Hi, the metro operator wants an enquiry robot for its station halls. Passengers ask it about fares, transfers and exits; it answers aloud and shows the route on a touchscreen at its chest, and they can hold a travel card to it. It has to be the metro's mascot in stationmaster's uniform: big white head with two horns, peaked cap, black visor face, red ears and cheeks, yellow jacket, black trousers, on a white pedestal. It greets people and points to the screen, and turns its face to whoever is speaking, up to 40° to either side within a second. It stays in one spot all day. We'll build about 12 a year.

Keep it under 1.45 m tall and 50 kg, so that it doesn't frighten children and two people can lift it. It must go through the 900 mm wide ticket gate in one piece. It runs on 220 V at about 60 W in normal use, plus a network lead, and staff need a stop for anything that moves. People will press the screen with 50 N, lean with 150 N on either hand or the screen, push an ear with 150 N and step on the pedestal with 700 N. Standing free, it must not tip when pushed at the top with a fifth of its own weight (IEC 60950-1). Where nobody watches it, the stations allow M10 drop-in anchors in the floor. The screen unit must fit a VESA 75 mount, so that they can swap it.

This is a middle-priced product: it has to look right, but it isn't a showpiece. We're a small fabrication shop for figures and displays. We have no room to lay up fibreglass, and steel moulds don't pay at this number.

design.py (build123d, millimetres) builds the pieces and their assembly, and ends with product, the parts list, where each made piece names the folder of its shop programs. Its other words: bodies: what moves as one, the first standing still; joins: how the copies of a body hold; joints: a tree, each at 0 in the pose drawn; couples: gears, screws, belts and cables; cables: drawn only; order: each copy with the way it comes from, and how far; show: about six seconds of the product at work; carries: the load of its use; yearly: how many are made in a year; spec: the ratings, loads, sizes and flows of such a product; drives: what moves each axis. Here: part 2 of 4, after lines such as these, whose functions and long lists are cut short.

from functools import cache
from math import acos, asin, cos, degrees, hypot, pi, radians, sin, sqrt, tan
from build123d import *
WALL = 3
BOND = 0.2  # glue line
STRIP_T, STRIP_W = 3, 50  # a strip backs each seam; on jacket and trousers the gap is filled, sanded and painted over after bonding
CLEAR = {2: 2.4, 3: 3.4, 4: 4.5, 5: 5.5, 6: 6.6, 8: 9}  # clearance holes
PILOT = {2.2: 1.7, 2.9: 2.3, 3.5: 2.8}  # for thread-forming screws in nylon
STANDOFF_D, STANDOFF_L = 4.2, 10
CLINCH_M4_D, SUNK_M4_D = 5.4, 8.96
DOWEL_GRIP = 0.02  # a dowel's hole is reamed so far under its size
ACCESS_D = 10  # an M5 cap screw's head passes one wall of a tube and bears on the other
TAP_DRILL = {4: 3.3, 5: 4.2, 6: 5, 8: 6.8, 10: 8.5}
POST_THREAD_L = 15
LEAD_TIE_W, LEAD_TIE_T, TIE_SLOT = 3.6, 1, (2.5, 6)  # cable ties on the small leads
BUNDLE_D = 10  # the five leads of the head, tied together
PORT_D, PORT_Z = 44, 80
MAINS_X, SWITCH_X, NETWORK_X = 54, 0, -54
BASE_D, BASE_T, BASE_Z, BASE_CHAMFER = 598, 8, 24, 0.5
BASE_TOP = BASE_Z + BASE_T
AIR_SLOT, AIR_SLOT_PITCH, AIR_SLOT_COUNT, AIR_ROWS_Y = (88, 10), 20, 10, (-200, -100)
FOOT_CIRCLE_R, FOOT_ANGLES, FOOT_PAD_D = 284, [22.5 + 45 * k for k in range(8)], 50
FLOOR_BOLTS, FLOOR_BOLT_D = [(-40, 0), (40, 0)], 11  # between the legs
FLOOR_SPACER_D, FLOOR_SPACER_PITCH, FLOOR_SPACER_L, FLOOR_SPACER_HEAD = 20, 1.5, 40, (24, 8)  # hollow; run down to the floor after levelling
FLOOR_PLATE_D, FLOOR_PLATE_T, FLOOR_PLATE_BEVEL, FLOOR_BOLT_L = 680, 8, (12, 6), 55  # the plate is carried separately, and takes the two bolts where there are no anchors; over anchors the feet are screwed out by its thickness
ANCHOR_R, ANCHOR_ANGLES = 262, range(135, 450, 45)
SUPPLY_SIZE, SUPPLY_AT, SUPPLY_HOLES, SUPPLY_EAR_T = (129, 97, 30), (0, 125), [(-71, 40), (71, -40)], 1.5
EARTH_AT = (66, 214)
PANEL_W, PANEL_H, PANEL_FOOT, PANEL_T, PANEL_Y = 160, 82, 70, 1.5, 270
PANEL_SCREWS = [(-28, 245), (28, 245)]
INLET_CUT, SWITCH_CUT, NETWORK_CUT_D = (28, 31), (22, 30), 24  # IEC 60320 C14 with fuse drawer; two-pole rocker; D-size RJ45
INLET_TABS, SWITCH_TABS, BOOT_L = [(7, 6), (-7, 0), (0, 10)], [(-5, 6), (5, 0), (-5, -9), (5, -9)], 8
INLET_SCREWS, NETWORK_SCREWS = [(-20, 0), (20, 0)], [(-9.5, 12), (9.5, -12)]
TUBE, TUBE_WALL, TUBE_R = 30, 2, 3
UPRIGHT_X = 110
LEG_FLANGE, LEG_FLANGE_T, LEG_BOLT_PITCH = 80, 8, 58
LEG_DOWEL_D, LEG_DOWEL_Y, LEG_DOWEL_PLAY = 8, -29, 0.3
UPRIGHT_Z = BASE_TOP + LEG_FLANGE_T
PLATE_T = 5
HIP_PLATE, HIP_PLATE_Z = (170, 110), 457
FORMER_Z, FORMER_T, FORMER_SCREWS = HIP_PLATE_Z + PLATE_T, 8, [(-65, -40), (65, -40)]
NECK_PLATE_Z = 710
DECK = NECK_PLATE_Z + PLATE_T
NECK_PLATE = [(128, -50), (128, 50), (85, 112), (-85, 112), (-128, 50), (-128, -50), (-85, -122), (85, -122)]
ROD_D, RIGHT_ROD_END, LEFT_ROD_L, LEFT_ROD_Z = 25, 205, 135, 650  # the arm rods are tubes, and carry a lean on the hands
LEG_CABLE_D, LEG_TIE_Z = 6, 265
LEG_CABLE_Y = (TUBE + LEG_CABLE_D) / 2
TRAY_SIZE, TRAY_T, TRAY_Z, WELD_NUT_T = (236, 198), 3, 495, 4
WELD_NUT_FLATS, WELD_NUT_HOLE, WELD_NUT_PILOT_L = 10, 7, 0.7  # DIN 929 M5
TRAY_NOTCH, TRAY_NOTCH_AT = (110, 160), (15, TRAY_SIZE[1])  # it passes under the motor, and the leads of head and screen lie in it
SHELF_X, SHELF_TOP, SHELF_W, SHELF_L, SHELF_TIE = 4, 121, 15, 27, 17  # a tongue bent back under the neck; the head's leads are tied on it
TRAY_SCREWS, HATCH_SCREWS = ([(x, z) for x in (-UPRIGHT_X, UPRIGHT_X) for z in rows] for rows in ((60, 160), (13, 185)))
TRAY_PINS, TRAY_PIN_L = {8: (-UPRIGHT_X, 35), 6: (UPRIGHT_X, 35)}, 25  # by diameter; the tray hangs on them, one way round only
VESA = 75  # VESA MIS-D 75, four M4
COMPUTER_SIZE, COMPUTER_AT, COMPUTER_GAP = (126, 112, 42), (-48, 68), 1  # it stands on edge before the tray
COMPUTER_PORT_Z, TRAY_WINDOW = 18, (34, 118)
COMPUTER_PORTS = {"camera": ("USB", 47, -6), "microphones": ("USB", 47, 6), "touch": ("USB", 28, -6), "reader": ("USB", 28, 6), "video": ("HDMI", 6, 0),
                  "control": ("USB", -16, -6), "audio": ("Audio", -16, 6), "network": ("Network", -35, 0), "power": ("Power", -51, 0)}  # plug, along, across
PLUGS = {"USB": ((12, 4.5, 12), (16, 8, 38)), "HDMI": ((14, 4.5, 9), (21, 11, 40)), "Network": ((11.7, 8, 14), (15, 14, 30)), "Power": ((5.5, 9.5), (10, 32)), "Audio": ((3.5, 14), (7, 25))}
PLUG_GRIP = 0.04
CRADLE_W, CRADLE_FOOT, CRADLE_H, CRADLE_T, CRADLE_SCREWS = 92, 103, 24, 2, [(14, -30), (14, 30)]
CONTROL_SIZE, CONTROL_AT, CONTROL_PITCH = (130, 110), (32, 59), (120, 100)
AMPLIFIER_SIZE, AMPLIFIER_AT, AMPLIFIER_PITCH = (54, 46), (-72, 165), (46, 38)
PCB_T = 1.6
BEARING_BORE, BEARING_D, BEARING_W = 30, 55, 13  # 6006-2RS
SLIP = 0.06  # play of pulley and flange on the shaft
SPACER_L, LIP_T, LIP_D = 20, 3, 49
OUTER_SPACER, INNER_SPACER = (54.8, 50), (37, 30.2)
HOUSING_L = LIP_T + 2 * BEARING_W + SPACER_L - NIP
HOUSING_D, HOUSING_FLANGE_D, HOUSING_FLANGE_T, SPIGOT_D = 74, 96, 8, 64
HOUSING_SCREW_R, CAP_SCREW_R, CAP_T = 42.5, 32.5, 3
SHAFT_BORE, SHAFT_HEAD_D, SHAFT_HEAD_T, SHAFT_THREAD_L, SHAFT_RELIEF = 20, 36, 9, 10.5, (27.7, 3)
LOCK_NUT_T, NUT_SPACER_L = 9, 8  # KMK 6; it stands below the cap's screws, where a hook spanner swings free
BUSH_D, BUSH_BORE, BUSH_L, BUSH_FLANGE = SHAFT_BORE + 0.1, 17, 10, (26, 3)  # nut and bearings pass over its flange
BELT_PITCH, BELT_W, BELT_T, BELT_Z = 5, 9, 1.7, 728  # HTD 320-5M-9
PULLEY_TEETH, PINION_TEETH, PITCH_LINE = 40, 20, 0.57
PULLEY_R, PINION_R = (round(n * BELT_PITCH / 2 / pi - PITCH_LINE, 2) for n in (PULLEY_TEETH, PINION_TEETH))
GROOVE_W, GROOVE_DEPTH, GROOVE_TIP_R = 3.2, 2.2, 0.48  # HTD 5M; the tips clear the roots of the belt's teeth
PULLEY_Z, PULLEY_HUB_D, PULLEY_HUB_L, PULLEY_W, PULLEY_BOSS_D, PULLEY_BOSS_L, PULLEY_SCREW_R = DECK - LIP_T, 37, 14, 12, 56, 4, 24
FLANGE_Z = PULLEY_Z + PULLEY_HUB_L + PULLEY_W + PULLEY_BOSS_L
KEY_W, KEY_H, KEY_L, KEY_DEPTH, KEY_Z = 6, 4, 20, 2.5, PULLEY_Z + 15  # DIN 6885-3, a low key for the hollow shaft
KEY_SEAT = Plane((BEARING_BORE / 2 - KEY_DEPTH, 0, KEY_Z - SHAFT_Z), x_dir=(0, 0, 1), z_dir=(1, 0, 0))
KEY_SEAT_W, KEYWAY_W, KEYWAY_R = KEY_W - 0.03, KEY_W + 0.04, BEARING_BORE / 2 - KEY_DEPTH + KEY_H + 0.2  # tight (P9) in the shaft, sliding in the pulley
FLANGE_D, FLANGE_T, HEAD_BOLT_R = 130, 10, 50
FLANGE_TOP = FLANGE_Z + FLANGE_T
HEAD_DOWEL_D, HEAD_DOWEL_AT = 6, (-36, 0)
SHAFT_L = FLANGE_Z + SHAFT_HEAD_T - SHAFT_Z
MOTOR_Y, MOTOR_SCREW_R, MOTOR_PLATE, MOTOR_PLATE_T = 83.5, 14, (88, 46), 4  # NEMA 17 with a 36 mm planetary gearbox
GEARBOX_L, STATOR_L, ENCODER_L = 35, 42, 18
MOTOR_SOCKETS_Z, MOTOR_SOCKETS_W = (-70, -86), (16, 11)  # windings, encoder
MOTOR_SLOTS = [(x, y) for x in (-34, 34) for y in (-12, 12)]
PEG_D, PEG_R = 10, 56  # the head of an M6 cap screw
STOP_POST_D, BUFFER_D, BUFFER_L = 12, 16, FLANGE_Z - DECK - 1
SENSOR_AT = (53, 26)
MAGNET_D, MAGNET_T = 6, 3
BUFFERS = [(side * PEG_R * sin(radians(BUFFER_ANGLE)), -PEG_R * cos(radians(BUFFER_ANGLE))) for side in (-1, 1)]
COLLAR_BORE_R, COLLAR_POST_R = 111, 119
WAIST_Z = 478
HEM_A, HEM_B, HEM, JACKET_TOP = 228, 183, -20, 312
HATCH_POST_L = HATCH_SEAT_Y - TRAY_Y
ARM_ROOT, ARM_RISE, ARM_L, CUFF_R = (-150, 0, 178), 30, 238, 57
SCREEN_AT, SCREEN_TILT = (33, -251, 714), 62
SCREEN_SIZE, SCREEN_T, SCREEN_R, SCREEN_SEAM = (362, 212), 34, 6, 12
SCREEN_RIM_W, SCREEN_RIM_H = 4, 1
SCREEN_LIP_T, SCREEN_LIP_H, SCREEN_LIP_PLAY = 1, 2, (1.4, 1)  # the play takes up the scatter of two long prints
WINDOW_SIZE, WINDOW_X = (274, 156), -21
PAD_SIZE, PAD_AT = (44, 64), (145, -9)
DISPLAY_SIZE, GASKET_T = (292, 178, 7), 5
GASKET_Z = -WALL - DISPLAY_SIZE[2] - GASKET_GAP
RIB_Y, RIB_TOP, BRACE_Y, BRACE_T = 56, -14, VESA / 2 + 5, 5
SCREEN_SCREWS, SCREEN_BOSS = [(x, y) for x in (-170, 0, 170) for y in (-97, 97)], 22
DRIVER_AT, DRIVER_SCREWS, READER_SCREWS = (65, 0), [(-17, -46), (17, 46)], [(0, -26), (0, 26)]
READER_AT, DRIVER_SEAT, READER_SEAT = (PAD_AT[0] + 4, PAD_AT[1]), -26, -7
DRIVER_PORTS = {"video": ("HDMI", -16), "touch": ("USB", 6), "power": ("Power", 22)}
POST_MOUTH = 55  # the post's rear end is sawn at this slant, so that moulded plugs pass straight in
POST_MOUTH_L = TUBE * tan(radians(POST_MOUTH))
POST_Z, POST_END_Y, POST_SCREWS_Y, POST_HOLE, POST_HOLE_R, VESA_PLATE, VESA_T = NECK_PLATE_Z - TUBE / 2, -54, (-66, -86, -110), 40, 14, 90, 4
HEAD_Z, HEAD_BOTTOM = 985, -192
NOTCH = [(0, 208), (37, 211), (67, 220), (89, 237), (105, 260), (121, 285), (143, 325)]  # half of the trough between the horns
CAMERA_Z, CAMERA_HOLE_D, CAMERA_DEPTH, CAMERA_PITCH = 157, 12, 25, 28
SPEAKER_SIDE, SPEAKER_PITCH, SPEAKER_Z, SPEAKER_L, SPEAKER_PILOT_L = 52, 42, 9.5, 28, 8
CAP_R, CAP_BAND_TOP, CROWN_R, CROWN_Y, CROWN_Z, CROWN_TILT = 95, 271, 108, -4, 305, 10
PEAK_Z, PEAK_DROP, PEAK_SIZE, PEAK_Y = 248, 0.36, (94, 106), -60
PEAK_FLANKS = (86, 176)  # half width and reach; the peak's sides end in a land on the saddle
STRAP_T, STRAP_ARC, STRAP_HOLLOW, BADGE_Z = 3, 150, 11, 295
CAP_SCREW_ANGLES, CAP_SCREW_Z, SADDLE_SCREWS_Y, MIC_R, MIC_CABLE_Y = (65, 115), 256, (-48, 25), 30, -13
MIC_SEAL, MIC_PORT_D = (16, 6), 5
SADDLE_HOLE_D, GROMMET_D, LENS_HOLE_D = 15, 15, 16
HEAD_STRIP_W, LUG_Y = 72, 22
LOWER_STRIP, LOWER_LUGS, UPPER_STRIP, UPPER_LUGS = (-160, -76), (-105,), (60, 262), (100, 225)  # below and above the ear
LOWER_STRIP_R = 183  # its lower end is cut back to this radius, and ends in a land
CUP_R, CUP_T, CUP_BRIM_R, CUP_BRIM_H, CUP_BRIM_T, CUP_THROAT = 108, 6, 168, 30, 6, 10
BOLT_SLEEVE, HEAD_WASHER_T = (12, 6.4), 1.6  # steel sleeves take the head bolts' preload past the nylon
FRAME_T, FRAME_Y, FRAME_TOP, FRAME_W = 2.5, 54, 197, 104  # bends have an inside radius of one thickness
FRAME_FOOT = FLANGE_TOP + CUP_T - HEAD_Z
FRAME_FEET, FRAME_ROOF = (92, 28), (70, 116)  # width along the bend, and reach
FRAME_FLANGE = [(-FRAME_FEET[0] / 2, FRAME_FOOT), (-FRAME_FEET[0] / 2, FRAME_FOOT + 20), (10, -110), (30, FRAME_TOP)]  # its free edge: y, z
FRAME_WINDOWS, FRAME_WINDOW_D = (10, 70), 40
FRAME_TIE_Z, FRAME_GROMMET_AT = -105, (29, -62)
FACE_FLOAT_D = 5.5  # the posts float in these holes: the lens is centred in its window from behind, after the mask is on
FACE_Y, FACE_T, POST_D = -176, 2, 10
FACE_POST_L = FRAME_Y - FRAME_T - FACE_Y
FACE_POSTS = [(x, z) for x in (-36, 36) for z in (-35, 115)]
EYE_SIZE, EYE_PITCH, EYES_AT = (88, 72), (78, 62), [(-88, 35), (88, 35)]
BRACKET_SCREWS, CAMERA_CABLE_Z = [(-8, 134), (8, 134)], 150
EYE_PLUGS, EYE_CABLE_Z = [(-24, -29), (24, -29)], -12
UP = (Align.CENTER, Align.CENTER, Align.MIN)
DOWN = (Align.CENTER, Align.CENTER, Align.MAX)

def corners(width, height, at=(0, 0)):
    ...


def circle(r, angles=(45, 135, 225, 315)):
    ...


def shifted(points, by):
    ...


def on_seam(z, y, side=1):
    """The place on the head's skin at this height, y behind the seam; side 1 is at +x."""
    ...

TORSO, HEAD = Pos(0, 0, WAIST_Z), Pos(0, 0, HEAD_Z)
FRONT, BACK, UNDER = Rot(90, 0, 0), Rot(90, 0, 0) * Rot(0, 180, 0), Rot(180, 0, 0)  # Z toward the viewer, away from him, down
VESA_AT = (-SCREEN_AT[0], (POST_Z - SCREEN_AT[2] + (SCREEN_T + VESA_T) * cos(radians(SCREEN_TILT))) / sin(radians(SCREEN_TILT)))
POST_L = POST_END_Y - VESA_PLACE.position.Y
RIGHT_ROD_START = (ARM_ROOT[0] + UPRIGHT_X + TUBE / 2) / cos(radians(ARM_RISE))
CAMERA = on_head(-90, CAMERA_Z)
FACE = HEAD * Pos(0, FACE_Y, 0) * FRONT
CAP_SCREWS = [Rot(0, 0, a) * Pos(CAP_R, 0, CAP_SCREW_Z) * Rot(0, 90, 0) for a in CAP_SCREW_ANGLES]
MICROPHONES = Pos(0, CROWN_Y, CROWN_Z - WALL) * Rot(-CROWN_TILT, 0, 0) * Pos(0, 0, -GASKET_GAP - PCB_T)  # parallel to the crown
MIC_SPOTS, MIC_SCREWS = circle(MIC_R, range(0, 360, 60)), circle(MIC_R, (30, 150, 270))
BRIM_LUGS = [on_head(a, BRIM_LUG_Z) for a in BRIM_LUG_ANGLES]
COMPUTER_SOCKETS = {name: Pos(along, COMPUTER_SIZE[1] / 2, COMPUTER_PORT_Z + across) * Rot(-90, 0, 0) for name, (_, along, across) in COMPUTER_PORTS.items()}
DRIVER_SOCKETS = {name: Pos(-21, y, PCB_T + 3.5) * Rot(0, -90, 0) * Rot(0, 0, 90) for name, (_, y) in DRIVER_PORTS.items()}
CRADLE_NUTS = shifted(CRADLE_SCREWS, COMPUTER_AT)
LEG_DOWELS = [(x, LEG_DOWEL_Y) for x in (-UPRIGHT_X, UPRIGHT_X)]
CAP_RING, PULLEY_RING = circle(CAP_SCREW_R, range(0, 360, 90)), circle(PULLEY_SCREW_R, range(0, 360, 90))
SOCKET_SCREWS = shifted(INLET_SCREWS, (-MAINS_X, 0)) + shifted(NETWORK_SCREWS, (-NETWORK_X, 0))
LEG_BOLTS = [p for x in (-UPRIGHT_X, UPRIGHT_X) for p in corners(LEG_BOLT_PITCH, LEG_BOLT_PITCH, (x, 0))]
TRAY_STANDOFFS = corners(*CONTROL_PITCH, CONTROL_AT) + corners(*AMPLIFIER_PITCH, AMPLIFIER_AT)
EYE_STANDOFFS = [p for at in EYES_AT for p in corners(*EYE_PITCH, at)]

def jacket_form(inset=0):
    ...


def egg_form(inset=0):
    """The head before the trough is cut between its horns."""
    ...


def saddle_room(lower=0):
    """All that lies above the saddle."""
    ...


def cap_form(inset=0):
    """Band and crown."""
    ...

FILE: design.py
def make_cap():
    with BuildPart() as part:
        with BuildSketch(Plane.YZ):
            Polygon((0, NOTCH[0][1] + 1), (CAP_R + 90, NOTCH[0][1] + 1), (CAP_R + 90, PEAK_Z - 90 * PEAK_DROP), (CAP_R - 5, PEAK_Z + 5 * PEAK_DROP), (0, PEAK_Z + 5 * PEAK_DROP), align=None)
        revolve(axis=Axis.Z)
        with BuildSketch():
            Ellipse(*PEAK_FLANKS)
            with Locations((0, PEAK_Y)):
                Ellipse(*PEAK_SIZE, mode=Mode.INTERSECT)
        extrude(amount=CROWN_Z, mode=Mode.INTERSECT)
        add(cap_form())
        add(saddle_room(), mode=Mode.INTERSECT)
        add(cap_form(WALL), mode=Mode.SUBTRACT)
        # sound holes over the microphones, and two screws behind
        with Locations(MICROPHONES), Locations(MIC_SPOTS):
            Cylinder(MIC_PORT_D / 2, 15, align=UP, mode=Mode.SUBTRACT)
        with Locations(CAP_SCREWS):
            Cylinder(2, 10, mode=Mode.SUBTRACT)
    return part.part


def make_microphone_seal():
    """Foam; it shuts one microphone in with its own hole in the crown"""
    return ring(*MIC_SEAL, GASKET_T)


def make_cap_strap():
    """A shallow hollow runs between its two raised edges."""
    with BuildPart() as part:
        with BuildSketch(Plane.XZ.rotated((0, 0, -90 - STRAP_ARC / 2))) as section:
            with Locations((CAP_R + BOND, PEAK_Z + 1)):
                Rectangle(STRAP_T, CAP_BAND_TOP - PEAK_Z - 1, align=Align.MIN)
            fillet(section.vertices().group_by(Axis.X)[-1], 2)
            with Locations((CAP_R + BOND + STRAP_T, (PEAK_Z + 1 + CAP_BAND_TOP) / 2)):
                Ellipse(1, STRAP_HOLLOW / 2, mode=Mode.SUBTRACT)
        revolve(axis=Axis.Z, revolution_arc=STRAP_ARC)
        add(saddle_room(-0.5), mode=Mode.INTERSECT)
    return part.part


def make_cap_badge():
    face = Plane(Pos(0, -CAP_R - 3, BADGE_Z) * FRONT * Rot(17, 0, 0))
    with BuildPart() as part:
        with BuildSketch(face):
            Circle(18)
            with PolarLocations(19, 4, 150, 75, endpoint=True), Locations(Rot(0, 0, -40)):
                Ellipse(8, 4)
            mirror(about=Plane.YZ)
        extrude(amount=8)
        with BuildSketch(face):
            Circle(15)
        extrude(amount=10.5)
        fillet(part.faces().sort_by(Axis(face.origin, face.z_dir))[-1].edges(), 2)
        add(cap_form(-BOND), mode=Mode.SUBTRACT)
    return part.part


def head_strip(span, lugs):
    """Bonded in the front half, across the seam; the rear half slides over it and is screwed to it. Lugs on both edges let it serve either side"""
    with BuildPart() as part:
        with Locations((0, 0, span[0])):
            Box(300, HEAD_STRIP_W, span[1] - span[0], align=(Align.MIN, Align.CENTER, Align.MIN))
        add(egg_form(WALL + STRIP_T), mode=Mode.SUBTRACT)
        with Locations([on_seam(z, y) for z in lugs for y in (-LUG_Y, LUG_Y)]):
            Cylinder(6, 15, align=DOWN)
        add(egg_form(WALL + 0.05), mode=Mode.INTERSECT)
        with Locations([on_seam(z, y) for z in lugs for y in (-LUG_Y, LUG_Y)]):
            Cylinder(2.5, 15, align=DOWN, mode=Mode.SUBTRACT)
    return part.part


def make_lower_head_strip():
    with BuildPart() as part:
        add(head_strip(LOWER_STRIP, LOWER_LUGS))
        Cylinder(LOWER_STRIP_R, -HEAD_BOTTOM, rotation=(0, 0, 180), align=DOWN, mode=Mode.SUBTRACT)
    return part.part


def make_upper_head_strip():
    return head_strip(UPPER_STRIP, UPPER_LUGS)


def make_neck_cup():
    """The head's floor. It turns inside the collar; the front skin is bonded to its brim and the rear skin screwed to it"""
    floor, brim = FLANGE_TOP - HEAD_Z, HEAD_BOTTOM + 0.5
    with BuildPart() as part:
        with Locations((0, 0, brim)):
            Cylinder(CUP_BRIM_R, CUP_BRIM_H, align=UP)
        add(egg_form(WALL + CUP_BRIM_T), mode=Mode.SUBTRACT)
        with Locations((0, 0, brim)):
            Cylinder(CUP_BRIM_R - 10, CUP_THROAT, align=UP)
        with Locations(BRIM_LUGS):
            Cylinder(6, 15, align=DOWN)
        add(egg_form(WALL + 0.05), mode=Mode.INTERSECT)
        with Locations((0, 0, floor)):
            Cylinder(CUP_R, brim - floor, align=UP)
        with Locations((0, 0, floor + CUP_T)):
            Cylinder(CUP_R - CUP_T, 80, align=UP, mode=Mode.SUBTRACT)
        corners_in = [e for e in part.edges().filter_by(GeomType.CIRCLE) if (round(e.radius), round(e.arc_center.Z, 1)) in ((CUP_R, brim), (CUP_R - CUP_T, floor + CUP_T))]
        fillet(corners_in, 3)
        with Locations((0, 0, floor)):
            Cylinder(FLANGE_D / 2 + 4, 3, align=DOWN)  # pilot round the neck flange
            Cylinder(FLANGE_D / 2 + 0.3, 3, align=DOWN, mode=Mode.SUBTRACT)
        holes([(0, 0)], 30, floor, CUP_T)
        holes(circle(HEAD_BOLT_R), BOLT_SLEEVE[0] + 0.3, floor, CUP_T)
        holes([HEAD_DOWEL_AT], HEAD_DOWEL_D + 0.4, floor, CUP_T)
        with Locations(BRIM_LUGS):
            Cylinder(2.5, 13.5, align=DOWN, mode=Mode.SUBTRACT)
    return part.part


def make_collar():
    """Stands on the neck plate; the jacket's neck is bonded round it"""
    foot, top = DECK - WAIST_Z, JACKET_TOP - 1
    with BuildPart() as part:
        with Locations((0, 0, top)):
            Cylinder(170, 18, align=DOWN)
        add(jacket_form(WALL + 4), mode=Mode.SUBTRACT)
        with Locations((0, 0, top)):
            Cylinder(170, 4, align=DOWN)
        with Locations([(x, y, foot) for x, y in circle(COLLAR_POST_R)]):
            Cylinder(7, top - foot, align=UP)
            Cylinder(2.5, 11, align=UP, mode=Mode.SUBTRACT)
        add(jacket_form(WALL + BOND), mode=Mode.INTERSECT)
        Cylinder(COLLAR_BORE_R, 2 * JACKET_TOP, align=UP, mode=Mode.SUBTRACT)
    return part.part


# ---------------------------------------------------------------- chest screen
def make_screen_bezel():
    width, height = SCREEN_SIZE
    with BuildPart() as part:
        with BuildSketch(Plane.XY.offset(SCREEN_RIM_H)):
            RectangleRounded(width, height, SCREEN_R)
        extrude(amount=-SCREEN_SEAM - SCREEN_RIM_H)
        fillet(part.faces().sort_by(Axis.Z)[-1].edges(), 2)
        # a narrow rim stands round the face
        with BuildSketch():
            RectangleRounded(width - 2 * SCREEN_RIM_W, height - 2 * SCREEN_RIM_W, SCREEN_R - SCREEN_RIM_W)
        extrude(amount=SCREEN_RIM_H, mode=Mode.SUBTRACT)
        with BuildSketch(Plane.XY.offset(-WALL)):
            RectangleRounded(width - 2 * WALL, height - 2 * WALL, SCREEN_R - WALL)
        extrude(amount=-SCREEN_SEAM, mode=Mode.SUBTRACT)
        # window, bevelled outward
        for z, more in ((-WALL, 0), (0, WALL)):
            with BuildSketch(Plane.XY.offset(z)), Locations((WINDOW_X, 0)):
                Rectangle(WINDOW_SIZE[0] + more, WINDOW_SIZE[1] + more)
        loft(mode=Mode.SUBTRACT)
        # groove round the card pad
        with BuildSketch(), Locations(PAD_AT):
            RectangleRounded(PAD_SIZE[0] + 3, PAD_SIZE[1] + 3, 4)
            RectangleRounded(PAD_SIZE[0] - 3, PAD_SIZE[1] - 3, 1, mode=Mode.SUBTRACT)
        extrude(amount=-WALL / 2, mode=Mode.SUBTRACT)
        # fence round the display, and bosses
        with BuildSketch(Plane.XY.offset(-WALL)), Locations((WINDOW_X, 0)):
            Rectangle(DISPLAY_SIZE[0] + 4.6, DISPLAY_SIZE[1] + 4.6)
            Rectangle(DISPLAY_SIZE[0] + 0.6, DISPLAY_SIZE[1] + 0.6, mode=Mode.SUBTRACT)
        extrude(amount=-4)
        with Locations([(x, y, -SCREEN_BOSS) for x, y in SCREEN_SCREWS]):
            Cylinder(4, SCREEN_BOSS - WALL, align=UP)
            Cylinder(PILOT[3.5] / 2, 12, align=UP, mode=Mode.SUBTRACT)
        with Locations([(x, y, READER_SEAT) for x, y in shifted(READER_SCREWS, READER_AT)]):
            Cylinder(3, -READER_SEAT - WALL, align=UP)
            Cylinder(PILOT[2.2] / 2, 5.5, align=UP, mode=Mode.SUBTRACT)
    return part.part


def make_screen_back():
    width, height = SCREEN_SIZE
    floor = WALL - SCREEN_T
    lip = [size - 2 * WALL - play for size, play in zip(SCREEN_SIZE, SCREEN_LIP_PLAY)]
    with BuildPart() as part:
        with BuildSketch(Plane.XY.offset(-SCREEN_SEAM)):
            RectangleRounded(width, height, SCREEN_R)
        extrude(amount=SCREEN_SEAM - SCREEN_T)
        fillet(part.faces().sort_by(Axis.Z)[0].edges(), 4)
        with BuildSketch(Plane.XY.offset(-SCREEN_SEAM)):  # lip inside the bezel
            RectangleRounded(*lip, SCREEN_R - WALL)
        extrude(amount=SCREEN_LIP_H)
        with BuildSketch(Plane.XY.offset(floor)):
            RectangleRounded(*(size - 2 * SCREEN_LIP_T for size in lip), SCREEN_R - WALL - SCREEN_LIP_T)
        extrude(amount=SCREEN_T, mode=Mode.SUBTRACT)
        # this wall presses the gasket on the display; the reader's lead passes through it
        with BuildSketch(Plane.XY.offset(floor)), Locations((WINDOW_X, 0)):
            Rectangle(DISPLAY_SIZE[0] - 7, DISPLAY_SIZE[1] - 7)
            Rectangle(DISPLAY_SIZE[0] - 13, DISPLAY_SIZE[1] - 13, mode=Mode.SUBTRACT)
        extrude(amount=GASKET_Z - floor)
        with Locations((WINDOW_X + DISPLAY_SIZE[0] / 2, READER_AT[1], floor + 2)):
            Box(30, 20, 12, align=UP, mode=Mode.SUBTRACT)
        # ribs lead a push on the screen to the mount; the leads pass through a gap
        with BuildSketch(Plane.XY.offset(floor)):
            with GridLocations(1, 2 * RIB_Y, 1, 2):
                Rectangle(width - WALL, WALL)
            with Locations((VESA_AT[0], 0)), GridLocations(VESA, 1, 2, 1):
                Rectangle(WALL, DISPLAY_SIZE[1] - 10)
            with Locations((VESA_AT[0] + VESA / 2, VESA_AT[1])):
                Rectangle(10, 62, mode=Mode.SUBTRACT)
        extrude(amount=RIB_TOP - floor)
        # two braces run from corner to corner past the mount's bosses, and keep the housing from twisting
        with BuildSketch(Plane.XY.offset(floor)):
            for side, start, end in zip((-1, 1), SCREEN_SCREWS[:2], SCREEN_SCREWS[-2:]):
                with BuildLine():
                    Polyline(start, *shifted([(-VESA / 2, side * BRACE_Y), (VESA / 2, side * BRACE_Y)], VESA_AT), end)
                trace(line_width=BRACE_T)
            with Locations(SCREEN_SCREWS):  # room for the bezel's bosses
                Circle(5, mode=Mode.SUBTRACT)
        extrude(amount=RIB_TOP - floor)
        with Locations([(x, y, -SCREEN_T) for x, y in SCREEN_SCREWS]):
            Cylinder(5.6, SCREEN_T - SCREEN_BOSS, align=UP)
            Cylinder(2, SCREEN_T - SCREEN_BOSS, align=UP, mode=Mode.SUBTRACT)
            Cylinder(3.8, SCREEN_T - SCREEN_BOSS - 4, align=UP, mode=Mode.SUBTRACT)
        with Locations([(x, y, -SCREEN_T) for x, y in corners(VESA, VESA, VESA_AT)]):  # VESA 75
            Cylinder(6, 12, align=UP)
            Cylinder(2.5, 10, align=UP, mode=Mode.SUBTRACT)
        with Locations([(x, y, DRIVER_SEAT) for x, y in shifted(DRIVER_SCREWS, DRIVER_AT)]):
            Cylinder(3, DRIVER_SEAT - floor, align=DOWN)
            Cylinder(PILOT[2.2] / 2, 6, align=DOWN, mode=Mode.SUBTRACT)
        with Locations((*VESA_AT, floor)):
            Cylinder(16, WALL, align=DOWN, mode=Mode.SUBTRACT)
        with BuildSketch(Plane.XY.offset(floor)), Locations((VESA_AT[0], -68), (VESA_AT[0], 68), (-120, -25), (-120, 25)):  # vents, clear of the braces
            with GridLocations(7, 1, 7, 1):
                SlotOverall(16, 3, rotation=90)
        extrude(amount=-WALL, mode=Mode.SUBTRACT)
    return part.part


def make_display_gasket():
    with BuildPart() as part:
        with BuildSketch():
            Rectangle(DISPLAY_SIZE[0] - 2, DISPLAY_SIZE[1] - 2)
            Rectangle(DISPLAY_SIZE[0] - 18, DISPLAY_SIZE[1] - 18, mode=Mode.SUBTRACT)
        extrude(amount=GASKET_T)
    return part.part


def make_camera_bracket():
    """A wedge on the face plate that aims the camera at a standing passenger"""
    seat = FACE.inverse() * HEAD * CAMERA * Pos(0, 0, -CAMERA_DEPTH)
    with BuildPart() as part:
        with Locations((0, 125, FACE_T)):
            Box(36, 39, 40, align=(Align.CENTER, Align.MIN, Align.MIN))
        split(bisect_by=Plane(seat), keep=Keep.BOTTOM)
        with Locations(seat):
            Box(22, 22, 5, align=DOWN, mode=Mode.SUBTRACT)
            with Locations(corners(CAMERA_PITCH, CAMERA_PITCH)):
                Cylinder(PILOT[2.2] / 2, 6, align=DOWN, mode=Mode.SUBTRACT)
        with Locations([(x, y, FACE_T) for x, y in BRACKET_SCREWS]):
            Cylinder(PILOT[2.9] / 2, 10, align=UP, mode=Mode.SUBTRACT)
        holes([(0, CAMERA_CABLE_Z)], GROMMET_D + 2)
    return part.part


# ---------------------------------------------------------------- base and frame
def holes(points, d, z=0, depth=100):
    """Bores from z upward, in the part that is being built."""
    with Locations([(x, y, z) for x, y in points]):
        Cylinder(d / 2, depth, align=UP, mode=Mode.SUBTRACT)


def make_base_plate():
    with BuildPart() as part:
        with BuildSketch():
            Circle(BASE_D / 2)
            with Locations([(0, y) for y in AIR_ROWS_Y]), GridLocations(AIR_SLOT_PITCH, 1, AIR_SLOT_COUNT, 1):  # air comes in here
                SlotOverall(*AIR_SLOT, rotation=90, mode=Mode.SUBTRACT)
        extrude(amount=BASE_T)
        chamfer(part.faces().filter_by(Plane.XY).edges(), BASE_CHAMFER)  # hands meet rim and slots when it is carried or levelled
        holes(circle(FOOT_CIRCLE_R, FOOT_ANGLES), 10)
        holes(circle(ANCHOR_R, ANCHOR_ANGLES), CLEAR[6])
        holes(FLOOR_BOLTS, FLOOR_SPACER_D)
        holes(LEG_BOLTS, 8)
        holes(LEG_DOWELS, LEG_DOWEL_D - DOWEL_GRIP)
        holes(shifted(SUPPLY_HOLES, SUPPLY_AT) + PANEL_SCREWS, 4)
        holes([EARTH_AT], CLEAR[4])
    return part.part


def make_floor_plate():
    """Lies under the feet where there are no anchors. Its edge slopes, so that it trips no one"""
    run, rise = FLOOR_PLATE_BEVEL
    with BuildPart() as part:
        add(turned((0, 0), (FLOOR_PLATE_D, 0), (FLOOR_PLATE_D, FLOOR_PLATE_T - rise), (FLOOR_PLATE_D - 2 * run, FLOOR_PLATE_T), (0, FLOOR_PLATE_T)))
        holes(FLOOR_BOLTS, 10)
    return part.part


def bent_angle(width, foot, height, t):
    """Sheet bent about X; its foot runs toward -y."""
    with BuildPart() as part:
        with BuildSketch(Plane.YZ):
            RectangleRounded(200, 200, 2 * t, align=(Align.MAX, Align.MIN))
            with Locations((-t, t)):
                RectangleRounded(200, 200, t, align=(Align.MAX, Align.MIN), mode=Mode.SUBTRACT)
            Rectangle(foot, height, align=(Align.MAX, Align.MIN), mode=Mode.INTERSECT)
        extrude(amount=width / 2, both=True)
    return part.part


def make_inlet_panel():
    with BuildPart() as part:
        add(bent_angle(PANEL_W, PANEL_FOOT, PANEL_H, PANEL_T))
        holes(shifted([*PANEL_SCREWS, EARTH_AT], (0, -PANEL_Y)), CLEAR[4])
        with BuildSketch(Plane(Pos(0, 0, PORT_Z - BASE_TOP) * BACK)):
            with Locations((-MAINS_X, 0)):
                Rectangle(*INLET_CUT)
            with Locations((-SWITCH_X, 0)):
                Rectangle(*SWITCH_CUT)
            with Locations((-NETWORK_X, 0)):
                Circle(NETWORK_CUT_D / 2)
            with Locations(SOCKET_SCREWS):
                Circle(CLEAR[3] / 2)
        extrude(amount=-PANEL_T, mode=Mode.SUBTRACT)
    return part.part


def make_leg_flange():
    with BuildPart() as part:
        with BuildSketch():
            RectangleRounded(LEG_FLANGE, LEG_FLANGE, 8)
            Circle(8, mode=Mode.SUBTRACT)
        extrude(amount=LEG_FLANGE_T)
        holes(corners(LEG_BOLT_PITCH, LEG_BOLT_PITCH), CLEAR[8])
        holes([(0, LEG_DOWEL_Y)], LEG_DOWEL_D + LEG_DOWEL_PLAY)
    return part.part


def square_tube(length):
    with BuildPart() as part:
        with BuildSketch():
            RectangleRounded(TUBE, TUBE, TUBE_R)
            RectangleRounded(TUBE - 2 * TUBE_WALL, TUBE - 2 * TUBE_WALL, TUBE_R - TUBE_WALL, mode=Mode.SUBTRACT)
        extrude(amount=length)
    return part.part


def make_upright():
    with BuildPart() as part:
        add(square_tube(NECK_PLATE_Z - UPRIGHT_Z))
        with Locations([Pos(0, 0, TRAY_Z + z - UPRIGHT_Z) * FRONT for _, z in TRAY_SCREWS[:2]]):
            Cylinder(WELD_NUT_HOLE / 2, TUBE, align=DOWN, mode=Mode.SUBTRACT)  # for the pilots of the weld nuts, DIN 929 M5
    return part.part


def make_crossbar():
    with BuildPart() as part:
        add(square_tube(2 * UPRIGHT_X - TUBE))
        with Locations(Pos(0, 0, UPRIGHT_X - TUBE / 2) * FRONT):  # vent for welding
            Cylinder(2, TUBE, align=UP, mode=Mode.SUBTRACT)
    return part.part


def make_hip_plate():
    with BuildPart() as part:
        with BuildSketch():
            RectangleRounded(*HIP_PLATE, 10)
            with Locations((0, -35), (0, 35)):
                SlotOverall(90, 18, mode=Mode.SUBTRACT)
        extrude(amount=PLATE_T)
        holes([(x, side * y) for x, y in FORMER_SCREWS for side in (1, -1)], 5)
    return part.part


def make_neck_plate():
    with BuildPart() as part:
        with BuildSketch() as plate:
            Polygon(*NECK_PLATE, align=None)
            with Locations((0, MOTOR_Y + 15)):  # the motor hangs through here
                Rectangle(46, 80, mode=Mode.SUBTRACT)
            fillet(plate.vertices(), 5)
            with Locations((-52, -84), (52, -84)):
                Circle(19, mode=Mode.SUBTRACT)
            with Locations(shifted(MOTOR_SLOTS, (0, MOTOR_Y))):  # they tension the belt; the screws are reached from below, through the hatch
                SlotOverall(12, PLATE_T, rotation=90, mode=Mode.SUBTRACT)
        extrude(amount=PLATE_T)
        holes([(0, 0)], SPIGOT_D + 0.3)
        holes(circle(HOUSING_SCREW_R), CLEAR[5])
        holes(circle(COLLAR_POST_R), CLEAR[4])
        holes(BUFFERS, STOP_POST_D + 0.1)
        holes([(0, y) for y in POST_SCREWS_Y], 5)
        holes([SENSOR_AT], 8.5)
    return part.part


def make_right_arm_rod():
    with BuildPart() as part:
        with Locations((0, 0, -ROD_D)):
            add(ring(ROD_D, ROD_D - 2 * TUBE_WALL, RIGHT_ROD_END - RIGHT_ROD_START + ROD_D))
        split(bisect_by=Plane(Rot(-ARM_RISE, 0, 0)))
    return part.part


def make_left_arm_rod():
    return ring(ROD_D, ROD_D - 2 * TUBE_WALL, LEFT_ROD_L)


def make_stop_post():
    """Welded through the neck plate; it takes a hand that wrenches the head round."""
    with BuildPart() as part:
        Cylinder(STOP_POST_D / 2, PLATE_T + BUFFER_L, align=UP)
    return part.part


def make_waist_former():
    """Half a bulkhead, to which the jacket's hem is bonded; air and cables pass through its windows."""
    with BuildPart() as part:
        with BuildSketch():
            Ellipse(HEM_A - WALL - BOND, HEM_B - WALL - BOND)
            split(bisect_by=Plane.XZ.offset(TUBE / 2 + 2))
            with Locations((-135, -70), (135, -70)):
                Circle(36, mode=Mode.SUBTRACT)
            with Locations((0, -112)):
                SlotOverall(180, 76, mode=Mode.SUBTRACT)
        extrude(amount=FORMER_T)
        holes(FORMER_SCREWS, CLEAR[5])
    return part.part


def make_screen_post():
    with BuildPart() as part:
        add(square_tube(POST_L + TUBE))
        split(bisect_by=Plane(Pos(0, 0, POST_L) * Rot(SCREEN_TILT - 90, 0, 0)), keep=Keep.BOTTOM)
        split(bisect_by=Plane(Pos(0, 0, POST_MOUTH_L / 2) * Rot(-POST_MOUTH, 0, 0)))
        with Locations([Pos(0, 0, POST_END_Y - y) * FRONT for y in POST_SCREWS_Y]):
            Cylinder(CLEAR[5] / 2, TUBE, align=DOWN, mode=Mode.SUBTRACT)
        with Locations(Pos(0, 0, POST_END_Y - POST_SCREWS_Y[-1]) * FRONT):
            Cylinder(ACCESS_D / 2, TUBE, align=UP, mode=Mode.SUBTRACT)
    return part.part


def make_screen_plate():
    with BuildPart() as part:
        with BuildSketch():
            RectangleRounded(VESA_PLATE, VESA_PLATE, 8)
            RectangleRounded(24, 27, 4, mode=Mode.SUBTRACT)
        extrude(amount=VESA_T)
        holes(corners(VESA, VESA), CLEAR[4])  # VESA 75
    return part.part


def make_tray():
    with BuildPart() as part:
        with BuildSketch() as plate:
            Rectangle(*TRAY_SIZE, align=(Align.CENTER, Align.MIN))
            with Locations(TRAY_NOTCH_AT):
                Rectangle(*TRAY_NOTCH, mode=Mode.SUBTRACT)
            fillet(plate.vertices(), 6)
            with Locations((COMPUTER_AT[0] - COMPUTER_PORT_Z, COMPUTER_AT[1])):  # the computer's sockets look through here
                RectangleRounded(*TRAY_WINDOW, 3, mode=Mode.SUBTRACT)
            with Locations((SHELF_X, SHELF_TOP)):  # relief for the shelf's bend
                RectangleRounded(SHELF_W + 2 * TRAY_T, 6 * TRAY_T, 1, mode=Mode.SUBTRACT)
        extrude(amount=TRAY_T)
        with Locations(Pos(SHELF_X, SHELF_TOP, TRAY_T) * FRONT):
            add(bent_angle(SHELF_W, SHELF_L, 3 * TRAY_T, TRAY_T))
        with Locations([(SHELF_X + side * (BUNDLE_D + TIE_SLOT[0]) / 2, SHELF_TOP, TRAY_T - SHELF_TIE) for side in (-1, 1)]):  # notches for the tie
            Box(TIE_SLOT[0], 2 * TRAY_T, TIE_SLOT[1], mode=Mode.SUBTRACT)
        holes(TRAY_SCREWS + HATCH_SCREWS, CLEAR[5])
        for d, spot in TRAY_PINS.items():
            holes([spot], d + 0.5)
        holes(CRADLE_NUTS, CLINCH_M4_D)
        holes(TRAY_STANDOFFS, STANDOFF_D)
    return part.part


def make_computer_cradle():
    with BuildPart() as part:
        add(bent_angle(CRADLE_W, CRADLE_FOOT, CRADLE_H, CRADLE_T))
        holes(corners(VESA, VESA, (0, -COMPUTER_SIZE[1] / 2 - COMPUTER_GAP)), CLEAR[4])  # VESA 75
        with BuildSketch(Plane.XZ), Locations([(along, out) for out, along in CRADLE_SCREWS]):
            Circle(CLEAR[4] / 2)
        extrude(amount=CRADLE_T, mode=Mode.SUBTRACT)
    return part.part

def post(length, thread):
    """A round bar, tapped at both ends."""
    with BuildPart() as part:
        Cylinder(POST_D / 2, length, align=UP)
        with Locations(Pos(), Pos(0, 0, length) * UNDER):
            Cylinder(thread / 2, POST_THREAD_L, align=UP, mode=Mode.SUBTRACT)
            Cylinder(TAP_DRILL[thread] / 2, POST_THREAD_L + 4, align=UP, mode=Mode.SUBTRACT)
    return part.part


def make_hatch_post():
    return post(HATCH_POST_L, 5)


def make_face_post():
    return post(FACE_POST_L, 4)


def make_head_frame():
    """A channel, open to the front. Its flanges deepen downward and end in two feet under the head bolts; a roof bent from its web carries the saddle."""
    corner = 3 * FRAME_T
    with BuildPart() as part:
        with BuildSketch(Plane.XY.offset(FRAME_FOOT + corner)), Locations((0, FRAME_Y - 150)):
            RectangleRounded(FRAME_W, 300, 2 * FRAME_T)
            RectangleRounded(FRAME_W - 2 * FRAME_T, 300 - 2 * FRAME_T, FRAME_T, mode=Mode.SUBTRACT)
        extrude(amount=FRAME_TOP - FRAME_FOOT - 2 * corner)
        with BuildSketch(Plane.YZ):
            Polygon((FRAME_Y + 1, FRAME_FOOT), (FRAME_Y + 1, FRAME_TOP), *FRAME_FLANGE[::-1], align=None)
        extrude(amount=FRAME_W, both=True, mode=Mode.INTERSECT)
        with Locations([Pos(side * FRAME_W / 2, 0, FRAME_FOOT) * Rot(0, 0, -side * 90) for side in (1, -1)]):
            add(bent_angle(*FRAME_FEET, corner, FRAME_T))
        with Locations(Pos(0, FRAME_Y, FRAME_TOP) * Rot(0, 180, 0)):
            add(bent_angle(*FRAME_ROOF, corner, FRAME_T))
        holes(circle(HEAD_BOLT_R), CLEAR[6] + 0.4, FRAME_FOOT, FRAME_T)  # they lie across four bends
        holes([HEAD_DOWEL_AT], HEAD_DOWEL_D + 0.2, FRAME_FOOT, FRAME_T)
        holes([(0, y) for y in SADDLE_SCREWS_Y], CLINCH_M4_D, FRAME_TOP - FRAME_T)
        holes([(0, MIC_CABLE_Y)], GROMMET_D, FRAME_TOP - FRAME_T)
        with BuildSketch(Plane.XZ.offset(-FRAME_Y)):
            with Locations(FACE_POSTS):
                Circle(FACE_FLOAT_D / 2)
            with Locations([(0, z) for z in FRAME_WINDOWS]):
                Circle(FRAME_WINDOW_D / 2)
            with Locations((0, FRAME_TIE_Z)), GridLocations(BUNDLE_D + TIE_SLOT[0], 1, 2, 1):
                Rectangle(*TIE_SLOT)
        extrude(amount=FRAME_T, mode=Mode.SUBTRACT)
        with BuildSketch(Plane.YZ), Locations(FRAME_GROMMET_AT):  # for the speakers' leads
            Circle(GROMMET_D / 2)
        extrude(amount=FRAME_W, both=True, mode=Mode.SUBTRACT)
    return part.part


def make_face_plate():
    with BuildPart() as part:
        with BuildSketch() as plate:
            with Locations((0, EYES_AT[0][1])):
                Rectangle(2 * EYES_AT[1][0] + EYE_SIZE[0] + 6, EYE_SIZE[1] + 6)
            with Locations((0, 59)):
                Rectangle(96, 212)
            fillet(plate.vertices(), 5)
        extrude(amount=FACE_T)
        holes(FACE_POSTS, CLEAR[4])
        holes(EYE_STANDOFFS, STANDOFF_D)
        holes(BRACKET_SCREWS, CLEAR[3])
        holes([(0, EYE_CABLE_Z), (0, CAMERA_CABLE_Z)], GROMMET_D)
    return part.part


def bare_board(size, pitch):
    with BuildPart() as part:
        with BuildSketch():
            RectangleRounded(*size, 3)
        extrude(amount=PCB_T)
        holes(corners(*pitch), 3.2)
    return part.part


def make_control_board():
    return bare_board(CONTROL_SIZE, CONTROL_PITCH)


def make_eye_board():
    return bare_board(EYE_SIZE, EYE_PITCH)


# ---------------------------------------------------------------- neck drive
def turned(*profile):
    """The solid that (diameter, z) points sweep about Z."""
    with BuildPart() as part:
        with BuildSketch(Plane.XZ):
            Polygon(*[(d / 2, z) for d, z in profile], align=None)
        revolve(axis=Axis.Z)
    return part.part


def make_bearing_housing():
    flange_top = HOUSING_L - PLATE_T
    flange = flange_top - HOUSING_FLANGE_T
    with BuildPart() as part:
        add(turned((BEARING_D + 1, 0), (HOUSING_D - 1, 0), (HOUSING_D, 0.5), (HOUSING_D, flange), (HOUSING_FLANGE_D, flange), (HOUSING_FLANGE_D, flange_top), (SPIGOT_D, flange_top),
                   (SPIGOT_D, HOUSING_L - 0.5), (SPIGOT_D - 1, HOUSING_L), (LIP_D, HOUSING_L), (LIP_D, HOUSING_L - LIP_T), (BEARING_D, HOUSING_L - LIP_T), (BEARING_D, 0.5)))
        holes(circle(HOUSING_SCREW_R), 5, flange)
        holes(CAP_RING, 4, 0, 11)
        holes(CAP_RING, TAP_DRILL[4], 0, 14)
    return part.part


def make_bearing_cap():
    with BuildPart() as part:
        Cylinder(HOUSING_D / 2 + 2, CAP_T, align=UP)
        holes([(0, 0)], LIP_D)
        holes(CAP_RING, CLEAR[4])
    return part.part


def ring(outside, inside, length):
    with BuildPart() as part:
        Cylinder(outside / 2, length, align=UP)
        Cylinder(inside / 2, length, align=UP, mode=Mode.SUBTRACT)
    return part.part


def make_outer_spacer():
    return ring(*OUTER_SPACER, SPACER_L)


def make_inner_spacer():
    return ring(*INNER_SPACER, SPACER_L)


def make_nut_spacer():
    return ring(*INNER_SPACER, NUT_SPACER_L)


def make_neck_shaft():
    """Hollow for the head's cables; M30 x 1.5 at its foot. Its head clamps the pulley and pilots the flange, and a key holds it while the nut is turned."""
    length = SHAFT_L
    root, width = SHAFT_RELIEF
    with BuildPart() as part:
        add(turned((SHAFT_BORE + 2, 0), (BEARING_BORE - 2, 0), (BEARING_BORE, 1), (BEARING_BORE, SHAFT_THREAD_L), (root, SHAFT_THREAD_L), (root, SHAFT_THREAD_L + width), (BEARING_BORE, SHAFT_THREAD_L + width),
                   (BEARING_BORE, length - SHAFT_HEAD_T), (SHAFT_HEAD_D, length - SHAFT_HEAD_T), (SHAFT_HEAD_D, length - 0.5), (SHAFT_HEAD_D - 1, length), (SHAFT_BORE + 2, length), (SHAFT_BORE, length - 1), (SHAFT_BORE, 1)))
        with BuildSketch(KEY_SEAT):
            SlotOverall(KEY_L, KEY_SEAT_W)
        extrude(amount=KEY_H, mode=Mode.SUBTRACT)
    return part.part


def belt_grooves(radius, teeth):
    """HTD 5M grooves, as a sketch."""
    with BuildSketch() as sketch:
        with PolarLocations(radius - GROOVE_DEPTH + 3, teeth):
            SlotOverall(6, GROOVE_W)
    return sketch.sketch


def make_neck_pulley():
    bore, rim, top = BEARING_BORE + SLIP, PULLEY_HUB_L + PULLEY_W, FLANGE_Z - PULLEY_Z
    with BuildPart() as part:
        add(turned((bore, 0), (PULLEY_HUB_D, 0), (PULLEY_HUB_D, PULLEY_HUB_L), (2 * PULLEY_R, PULLEY_HUB_L), (2 * PULLEY_R, rim), (PULLEY_BOSS_D, rim), (PULLEY_BOSS_D, top), (bore + 1, top), (bore, top - 0.5)))
        extrude(belt_grooves(PULLEY_R, PULLEY_TEETH), top, mode=Mode.SUBTRACT)
        fillet([e for e in part.edges().filter_by(Axis.Z) if hypot(e.center().X, e.center().Y) > PULLEY_R - 0.01], GROOVE_TIP_R)
        holes(PULLEY_RING, 4, PULLEY_HUB_L)
        Box(KEYWAY_R, KEYWAY_W, top, align=(Align.MIN, Align.CENTER, Align.MIN), mode=Mode.SUBTRACT)
    return part.part


def make_neck_flange():
    """Four screws hold it on the pulley, and a dowel clocks the head on it."""
    bore = SHAFT_HEAD_D + SLIP
    with BuildPart() as part:
        add(turned((bore + 1, 0), (FLANGE_D - 1, 0), (FLANGE_D, 0.5), (FLANGE_D, FLANGE_T - 0.5), (FLANGE_D - 1, FLANGE_T), (bore, FLANGE_T), (bore, 0.5)))
        holes([*circle(HEAD_BOLT_R), (0, -PEG_R)], 6)
        holes([HEAD_DOWEL_AT], HEAD_DOWEL_D - DOWEL_GRIP)
        holes([SENSOR_AT], MAGNET_D + 0.1, 0, MAGNET_T)
        with Locations((*SENSOR_AT, MAGNET_T)):  # the drill's point
            Cone((MAGNET_D + 0.1) / 2, 0, 0.3 * (MAGNET_D + 0.1), align=UP, mode=Mode.SUBTRACT)
        with Locations([(x, y, FLANGE_T) for x, y in PULLEY_RING]):
            CounterSinkHole(CLEAR[4] / 2, SUNK_M4_D / 2, counter_sink_angle=90)
    return part.part


def make_motor_plate():
    with BuildPart() as part:
        with BuildSketch():
            RectangleRounded(*MOTOR_PLATE, 5)
        extrude(amount=MOTOR_PLATE_T)
        holes(MOTOR_SLOTS, 4)
        holes([(0, 0)], 22.2)
        holes(circle(MOTOR_SCREW_R), 3.2)
    return part.part


def block(length, width, height, r=0, z=0):
    with BuildPart() as part:
        with BuildSketch(Plane.XY.offset(z)):
            RectangleRounded(length, width, r) if r else Rectangle(length, width)
        extrude(amount=height)
    return part.part


def make_bearing_outer():
    return turned((38.4, 0.3), (48, 0.3), (48, 0), (BEARING_D - 1, 0), (BEARING_D, 0.5), (BEARING_D, BEARING_W - 0.5), (BEARING_D - 1, BEARING_W), (48, BEARING_W), (48, BEARING_W - 0.3), (38.4, BEARING_W - 0.3))


def make_bearing_inner():
    return ring(38.3, BEARING_BORE, BEARING_W)


def make_lock_nut():
    with BuildPart() as part:
        add(turned((BEARING_BORE, 0), (45, 0), (45, LOCK_NUT_T - 2), (38, LOCK_NUT_T), (BEARING_BORE, LOCK_NUT_T)))
        with PolarLocations(22.5, 4):
            Box(4, 5, LOCK_NUT_T, align=UP, mode=Mode.SUBTRACT)
    return part.part


def make_neck_key():
    with BuildPart() as part:
        with BuildSketch():
            SlotOverall(KEY_L, KEY_W)
        extrude(amount=KEY_H)
    return part.part


def make_neck_bush():
    """From the shaft's end; its lip is rounded for the leads."""
    flange, lip = BUSH_FLANGE
    with BuildPart() as part:
        add(turned((BUSH_BORE + 1, -BUSH_L), (BUSH_D - 1, -BUSH_L), (BUSH_D, 1 - BUSH_L), (BUSH_D, 0), (flange, 0), (flange, lip), (BUSH_BORE, lip), (BUSH_BORE, 1 - BUSH_L)))
        fillet(part.faces().sort_by(Axis.Z)[-1].inner_wires()[0].edges(), lip)
    return part.part


def make_neck_motor():
    """From the gearbox's face downward."""
    with BuildPart() as part:
        Cylinder(11, 2, align=UP)
        Cylinder(18, GEARBOX_L, align=DOWN)
        with BuildSketch(Plane.XY.offset(-GEARBOX_L)) as stator:
            Rectangle(42.3, 42.3)
            chamfer(stator.vertices(), 4)
        extrude(amount=-STATOR_L)
        with Locations((0, 0, -GEARBOX_L - STATOR_L)):
            Cylinder(20, ENCODER_L, align=DOWN)
        for z, width in zip(MOTOR_SOCKETS_Z, MOTOR_SOCKETS_W):
            with Locations((0, 21, z)):
                Box(width, 12, 9)
        holes([(0, 0)], 8.1, -12)
        holes(circle(MOTOR_SCREW_R), 3, -7)
    return part.part


def make_motor_shaft():
    with BuildPart() as part:
        with Locations((0, 0, -12)):
            Cylinder(4, 35, align=UP)
        with Locations((0, 4.5, 4)):
            Box(8, 2, 20, align=UP, mode=Mode.SUBTRACT)
    return part.part


def make_motor_pulley():
    with BuildPart() as part:
        add(turned((8, 0), (20, 0), (20, 7), (35, 7), (35, 8), (2 * PINION_R, 8), (2 * PINION_R, 19), (35, 19), (35, 20), (8, 20)))
        extrude(Pos(0, 0, 8) * belt_grooves(PINION_R, PINION_TEETH), 11, mode=Mode.SUBTRACT)
        with Locations(Pos(0, 0, 3.5) * BACK):
            Cylinder(2, 12, align=UP, mode=Mode.SUBTRACT)
    return part.part


def make_neck_belt():
    """Its teeth are drawn on the free runs only"""
    lean = degrees(acos((PULLEY_R - PINION_R) / MOTOR_Y))
    with BuildPart() as part:
        with BuildSketch():
            for more, mode in ((BELT_T, Mode.ADD), (0, Mode.SUBTRACT)):
                large = circle(PULLEY_R + more, (90 - lean, 270, 90 + lean))
                small = shifted(circle(PINION_R + more, (90 + lean, 90, 90 - lean)), (0, MOTOR_Y))
                with BuildLine():
                    ThreePointArc(large)
                    Line(large[2], small[0])
                    ThreePointArc(small)
                    Line(small[2], large[0])
                make_face(mode=mode)
            start, run = Vector(large[0]), (Vector(small[2]) - Vector(large[0])).normalized()
            teeth = [start + run * k * BELT_PITCH for k in range(3, 15)]
            with Locations([(side * p.X, p.Y) for p in teeth for side in (1, -1)]):
                Circle(1.5)
        extrude(amount=BELT_W)
    return part.part


def make_buffer():
    return ring(BUFFER_D, STOP_POST_D + 0.1, BUFFER_L)


def make_home_sensor():
    """From its sensing face downward."""
    return turned((0, 0), (8, 0), (8, -38), (5, -42), (0, -42))


def make_foot():
    """Its flats lie under the skirt's edge, where a 17 mm spanner reaches them while the robot stands."""
    with BuildPart() as part:
        add(turned((0, 0), (FOOT_PAD_D, 0), (FOOT_PAD_D, 2), (FOOT_PAD_D - 2, 3), (10, 3), (10, 42), (0, 42)))
        with BuildSketch(Plane.XY.offset(3)):
            RegularPolygon(8.5, 6, major_radius=False)
        extrude(amount=4.5)
    return part.part


def make_floor_spacer():
    """The anchor's bolt passes through it and clamps it to the floor, so that the plate is not drawn down between its feet."""
    with BuildPart() as part:
        add(turned((0, 0), (FLOOR_SPACER_D - 2, 0), (FLOOR_SPACER_D, 1), (FLOOR_SPACER_D, FLOOR_SPACER_L), (0, FLOOR_SPACER_L)))
        with Locations((0, 0, FLOOR_SPACER_L)):
            add(hexagon(*FLOOR_SPACER_HEAD))
        holes([(0, 0)], FLOOR_BOLT_D)
    return part.part


def make_power_supply():
    length, width, height = SUPPLY_SIZE
    with BuildPart() as part:
        Box(length, width, height, align=UP)
        with Locations((length / 2, 0, 16)):  # step for the covered terminal strip
            Box(20, width - 24, height, align=UP, mode=Mode.SUBTRACT)
        with Locations((length / 2 - 5, 0, 16)), GridLocations(1, 9.5, 1, 8):
            Box(10, 1.2, 8, align=UP)
        with Locations((-8, 0, height)), GridLocations(9, 1, 10, 1):
            Box(3, 70, 2, mode=Mode.SUBTRACT)
        with Locations(SUPPLY_HOLES):  # ears, screwed from above
            Box(14, 14, SUPPLY_EAR_T, align=UP)
        holes(SUPPLY_HOLES, CLEAR[4])
    return part.part


def make_mains_inlet():
    with BuildPart() as part:
        add(block(50, 35, 3, 4))
        add(block(INLET_CUT[0] - 0.4, INLET_CUT[1] - 0.4, 24 + BOOT_L, z=-24 - BOOT_L))
        holes(INLET_TABS, 4, -24 - BOOT_L, BOOT_L)  # the wires enter its boot
        with Locations((0, 3, 3)):
            Box(24, 16, 17, align=DOWN, mode=Mode.SUBTRACT)
        with Locations((0, -11, 3)):  # fuse drawer
            Box(22, 7, 1, align=UP)
        holes(INLET_SCREWS, CLEAR[3])
    return part.part


def make_mains_plug():
    with BuildPart() as part:
        add(block(24.1, 16, 17, z=-17))  # the soft nose grips in the inlet
        add(block(31, 20, 32, 6))
        add(turned((0, 32), (19, 32), (18, 55), (0, 55)))
    return part.part


def make_mains_switch():
    with BuildPart() as part:
        add(block(25, 33, 2, 1))
        add(block(18, 25, 4, z=2))
        add(block(SWITCH_CUT[0] - 0.2, SWITCH_CUT[1] - 0.2, 20 + BOOT_L, z=-20 - BOOT_L))
        holes(SWITCH_TABS, 4, -20 - BOOT_L, BOOT_L)  # the wires enter its boot
        with BuildSketch(Plane.YZ):  # barbs
            Polygon((-SWITCH_CUT[1] / 2 - 0.5, -PANEL_T), (0, -PANEL_T), (0, -9), (0.2 - SWITCH_CUT[1] / 2, -9), align=None)
            mirror(about=Plane.YZ)
        extrude(amount=4, both=True)
    return part.part


def make_network_socket():
    with BuildPart() as part:
        add(block(26, 31, 2, 3.5))
        Cylinder(NETWORK_CUT_D / 2 - 0.2, 30, align=DOWN)
        with Locations((0, 0, 2)):
            Box(12, 9, 14, align=DOWN, mode=Mode.SUBTRACT)
        holes(NETWORK_SCREWS, CLEAR[3])
    return part.part


def make_earth_terminal():
    with BuildPart() as part:
        add(ring(8, 4.3, 0.8))
        with Locations((3, 0, 0)):
            Box(12, 4, 0.8, align=(Align.MIN, Align.CENTER, Align.MIN))
        with Locations((7, 0, 0)):
            Box(8, 4, 4, align=(Align.MIN, Align.CENTER, Align.MIN))
    return part.part


def make_toothed_washer():
    with BuildPart() as part:
        add(ring(8, 4.3, 0.5))
        with PolarLocations(4, 8):
            Box(2, 1, 0.5, align=UP, mode=Mode.SUBTRACT)
    return part.part


def grommet(d, sheet):
    """From the far side of the sheet."""
    bore, barb, flange = d - 3, d + 1, d + 4
    return turned((bore, -2), (d - 1, -2), (barb, 0), (d, 0), (d, sheet), (flange, sheet), (flange, sheet + 1.5), (bore, sheet + 1.5))


def make_edge_guard():
    """Clips over the lower lip of the screen post's mouth, in the post's coordinates."""
    with BuildPart() as part:
        with BuildSketch(Plane.YZ), Locations(((TUBE_WALL - TUBE) / 2, POST_MOUTH_L)):
            RectangleRounded(TUBE_WALL + 2.4, 10, 1.5)
            with Locations((0, 2)):
                Rectangle(TUBE_WALL, 10, mode=Mode.SUBTRACT)
        extrude(amount=11, both=True)
    return part.part


def make_cable_tie():
    """Round an upright and the cable behind it."""
    with BuildPart() as part:
        with BuildSketch():
            for more, mode in ((1.2, Mode.ADD), (0, Mode.SUBTRACT)):
                side, top = TUBE / 2 + more, LEG_CABLE_Y + LEG_CABLE_D / 2 + more
                with BuildSketch(mode=Mode.PRIVATE) as loop:
                    Polygon((-side, -side), (side, -side), (side, side), (4, top), (-4, top), (-side, side), align=None)
                    fillet(loop.vertices(), 2 + more)
                add(loop.sketch, mode=mode)
            with Locations((0, -TUBE / 2 - 3)):
                Rectangle(7, 5)
        extrude(amount=4.8)
    return part.part


def lead_tie(width, depth, leads, corner=0):
    """Round a bar of this width and depth, and the leads that stand so high on its face at y = 0."""
    with BuildPart() as part:
        with BuildSketch():
            for more, mode in ((LEAD_TIE_T, Mode.ADD), (0, Mode.SUBTRACT)):
                with BuildSketch(mode=Mode.PRIVATE) as loop:
                    with Locations((0, (leads - depth) / 2)):
                        Rectangle(width + 2 * more, depth + leads + 2 * more)
                    fillet(loop.vertices().group_by(Axis.Y)[-1], max(corner, 0.4 * leads) + more)
                    if corner + more:
                        fillet(loop.vertices().group_by(Axis.Y)[0], corner + more)
                add(loop.sketch, mode=mode)
            with Locations((0, leads + 2)):
                Rectangle(5, 4)
        extrude(amount=LEAD_TIE_W / 2, both=True)
    return part.part


def plug_body(size, align):
    """A box, or a cylinder of (diameter, length)."""
    return Box(*size, align=align, mode=Mode.PRIVATE) if len(size) == 3 else Cylinder(size[0] / 2, size[1], align=align, mode=Mode.PRIVATE)


def socket_room(kind):
    """Its contact springs stand a little into the plug's nose."""
    *across, length = PLUGS[kind][0]
    return plug_body((*(size - PLUG_GRIP for size in across), length), DOWN)


def make_plug(kind):
    """From the socket's face outward."""
    nose, moulding = PLUGS[kind]
    with BuildPart() as part:
        add(plug_body(moulding, UP))
        chamfer(part.faces().sort_by(Axis.Z)[-1].edges(), 1)
        add(plug_body(nose, DOWN))
    return part.part


def make_computer():
    length, width, height = COMPUTER_SIZE
    with BuildPart() as part:
        add(block(length, width, height, 5))
        with Locations((0, 0, height)), GridLocations(1, 8, 1, 12):  # fins
            Box(length, 5, 8, align=DOWN, mode=Mode.SUBTRACT)
        for name, (kind, *_) in COMPUTER_PORTS.items():
            add(COMPUTER_SOCKETS[name] * socket_room(kind), mode=Mode.SUBTRACT)
        holes(corners(VESA, VESA), 4, 0, 7)
    return part.part


def module(length, width, screws, d, *parts):
    """A bought board; parts are (x, y, length, width, height) of what stands on it."""
    with BuildPart() as part:
        add(block(length, width, PCB_T, 2))
        for x, y, *size in parts:
            with Locations((x, y, PCB_T)):
                Box(*size, align=UP)
        holes(screws, d)
    return part.part


def make_amplifier():
    return module(*AMPLIFIER_SIZE, corners(*AMPLIFIER_PITCH), 3.2, (0, 0, 18, 22, 11), (21, 0, 8, 22, 10), (-21, 0, 8, 22, 10))


def make_display_driver():
    with BuildPart() as part:
        add(module(42, 100, DRIVER_SCREWS, CLEAR[2], (4, 0, 14, 14, 2), (-14, 0, 14, 56, 7)))
        for name, (kind, _) in DRIVER_PORTS.items():
            add(DRIVER_SOCKETS[name] * socket_room(kind), mode=Mode.SUBTRACT)
    return part.part


def make_card_reader():
    return module(38, 60, READER_SCREWS, CLEAR[2], (4, 8, 8, 8, 1.5), (-12, 0, 6, 12, 5))


def make_camera():
    with BuildPart() as part:
        add(module(32, 32, corners(CAMERA_PITCH, CAMERA_PITCH), CLEAR[2], (0, 0, 15, 15, 6)))
        Cylinder(7, 18, align=UP)
    return part.part


def make_microphone_array():
    with BuildPart() as part:
        Cylinder(MIC_R + MIC_SEAL[0] / 2, PCB_T, align=UP)
        with Locations((0, 0, PCB_T)):
            Box(12, 12, 2, align=UP)
            with Locations(MIC_SPOTS):
                Box(4, 3, 1.5, align=UP)
        holes(MIC_SCREWS, 3.2)
    return part.part


def make_speaker():
    """From the face of its flange backward."""
    with BuildPart() as part:
        add(block(SPEAKER_SIDE, SPEAKER_SIDE, 2.5, 5, -2.5))
        add(turned((0, 0), (45, 0), (45, 4 - SPEAKER_L), (39, -SPEAKER_L), (0, -SPEAKER_L)))
        add(turned((0, 0), (42, 0), (16, -6), (0, -4)), mode=Mode.SUBTRACT)
        holes(corners(SPEAKER_PITCH, SPEAKER_PITCH), 3.2, -3)
    return part.part
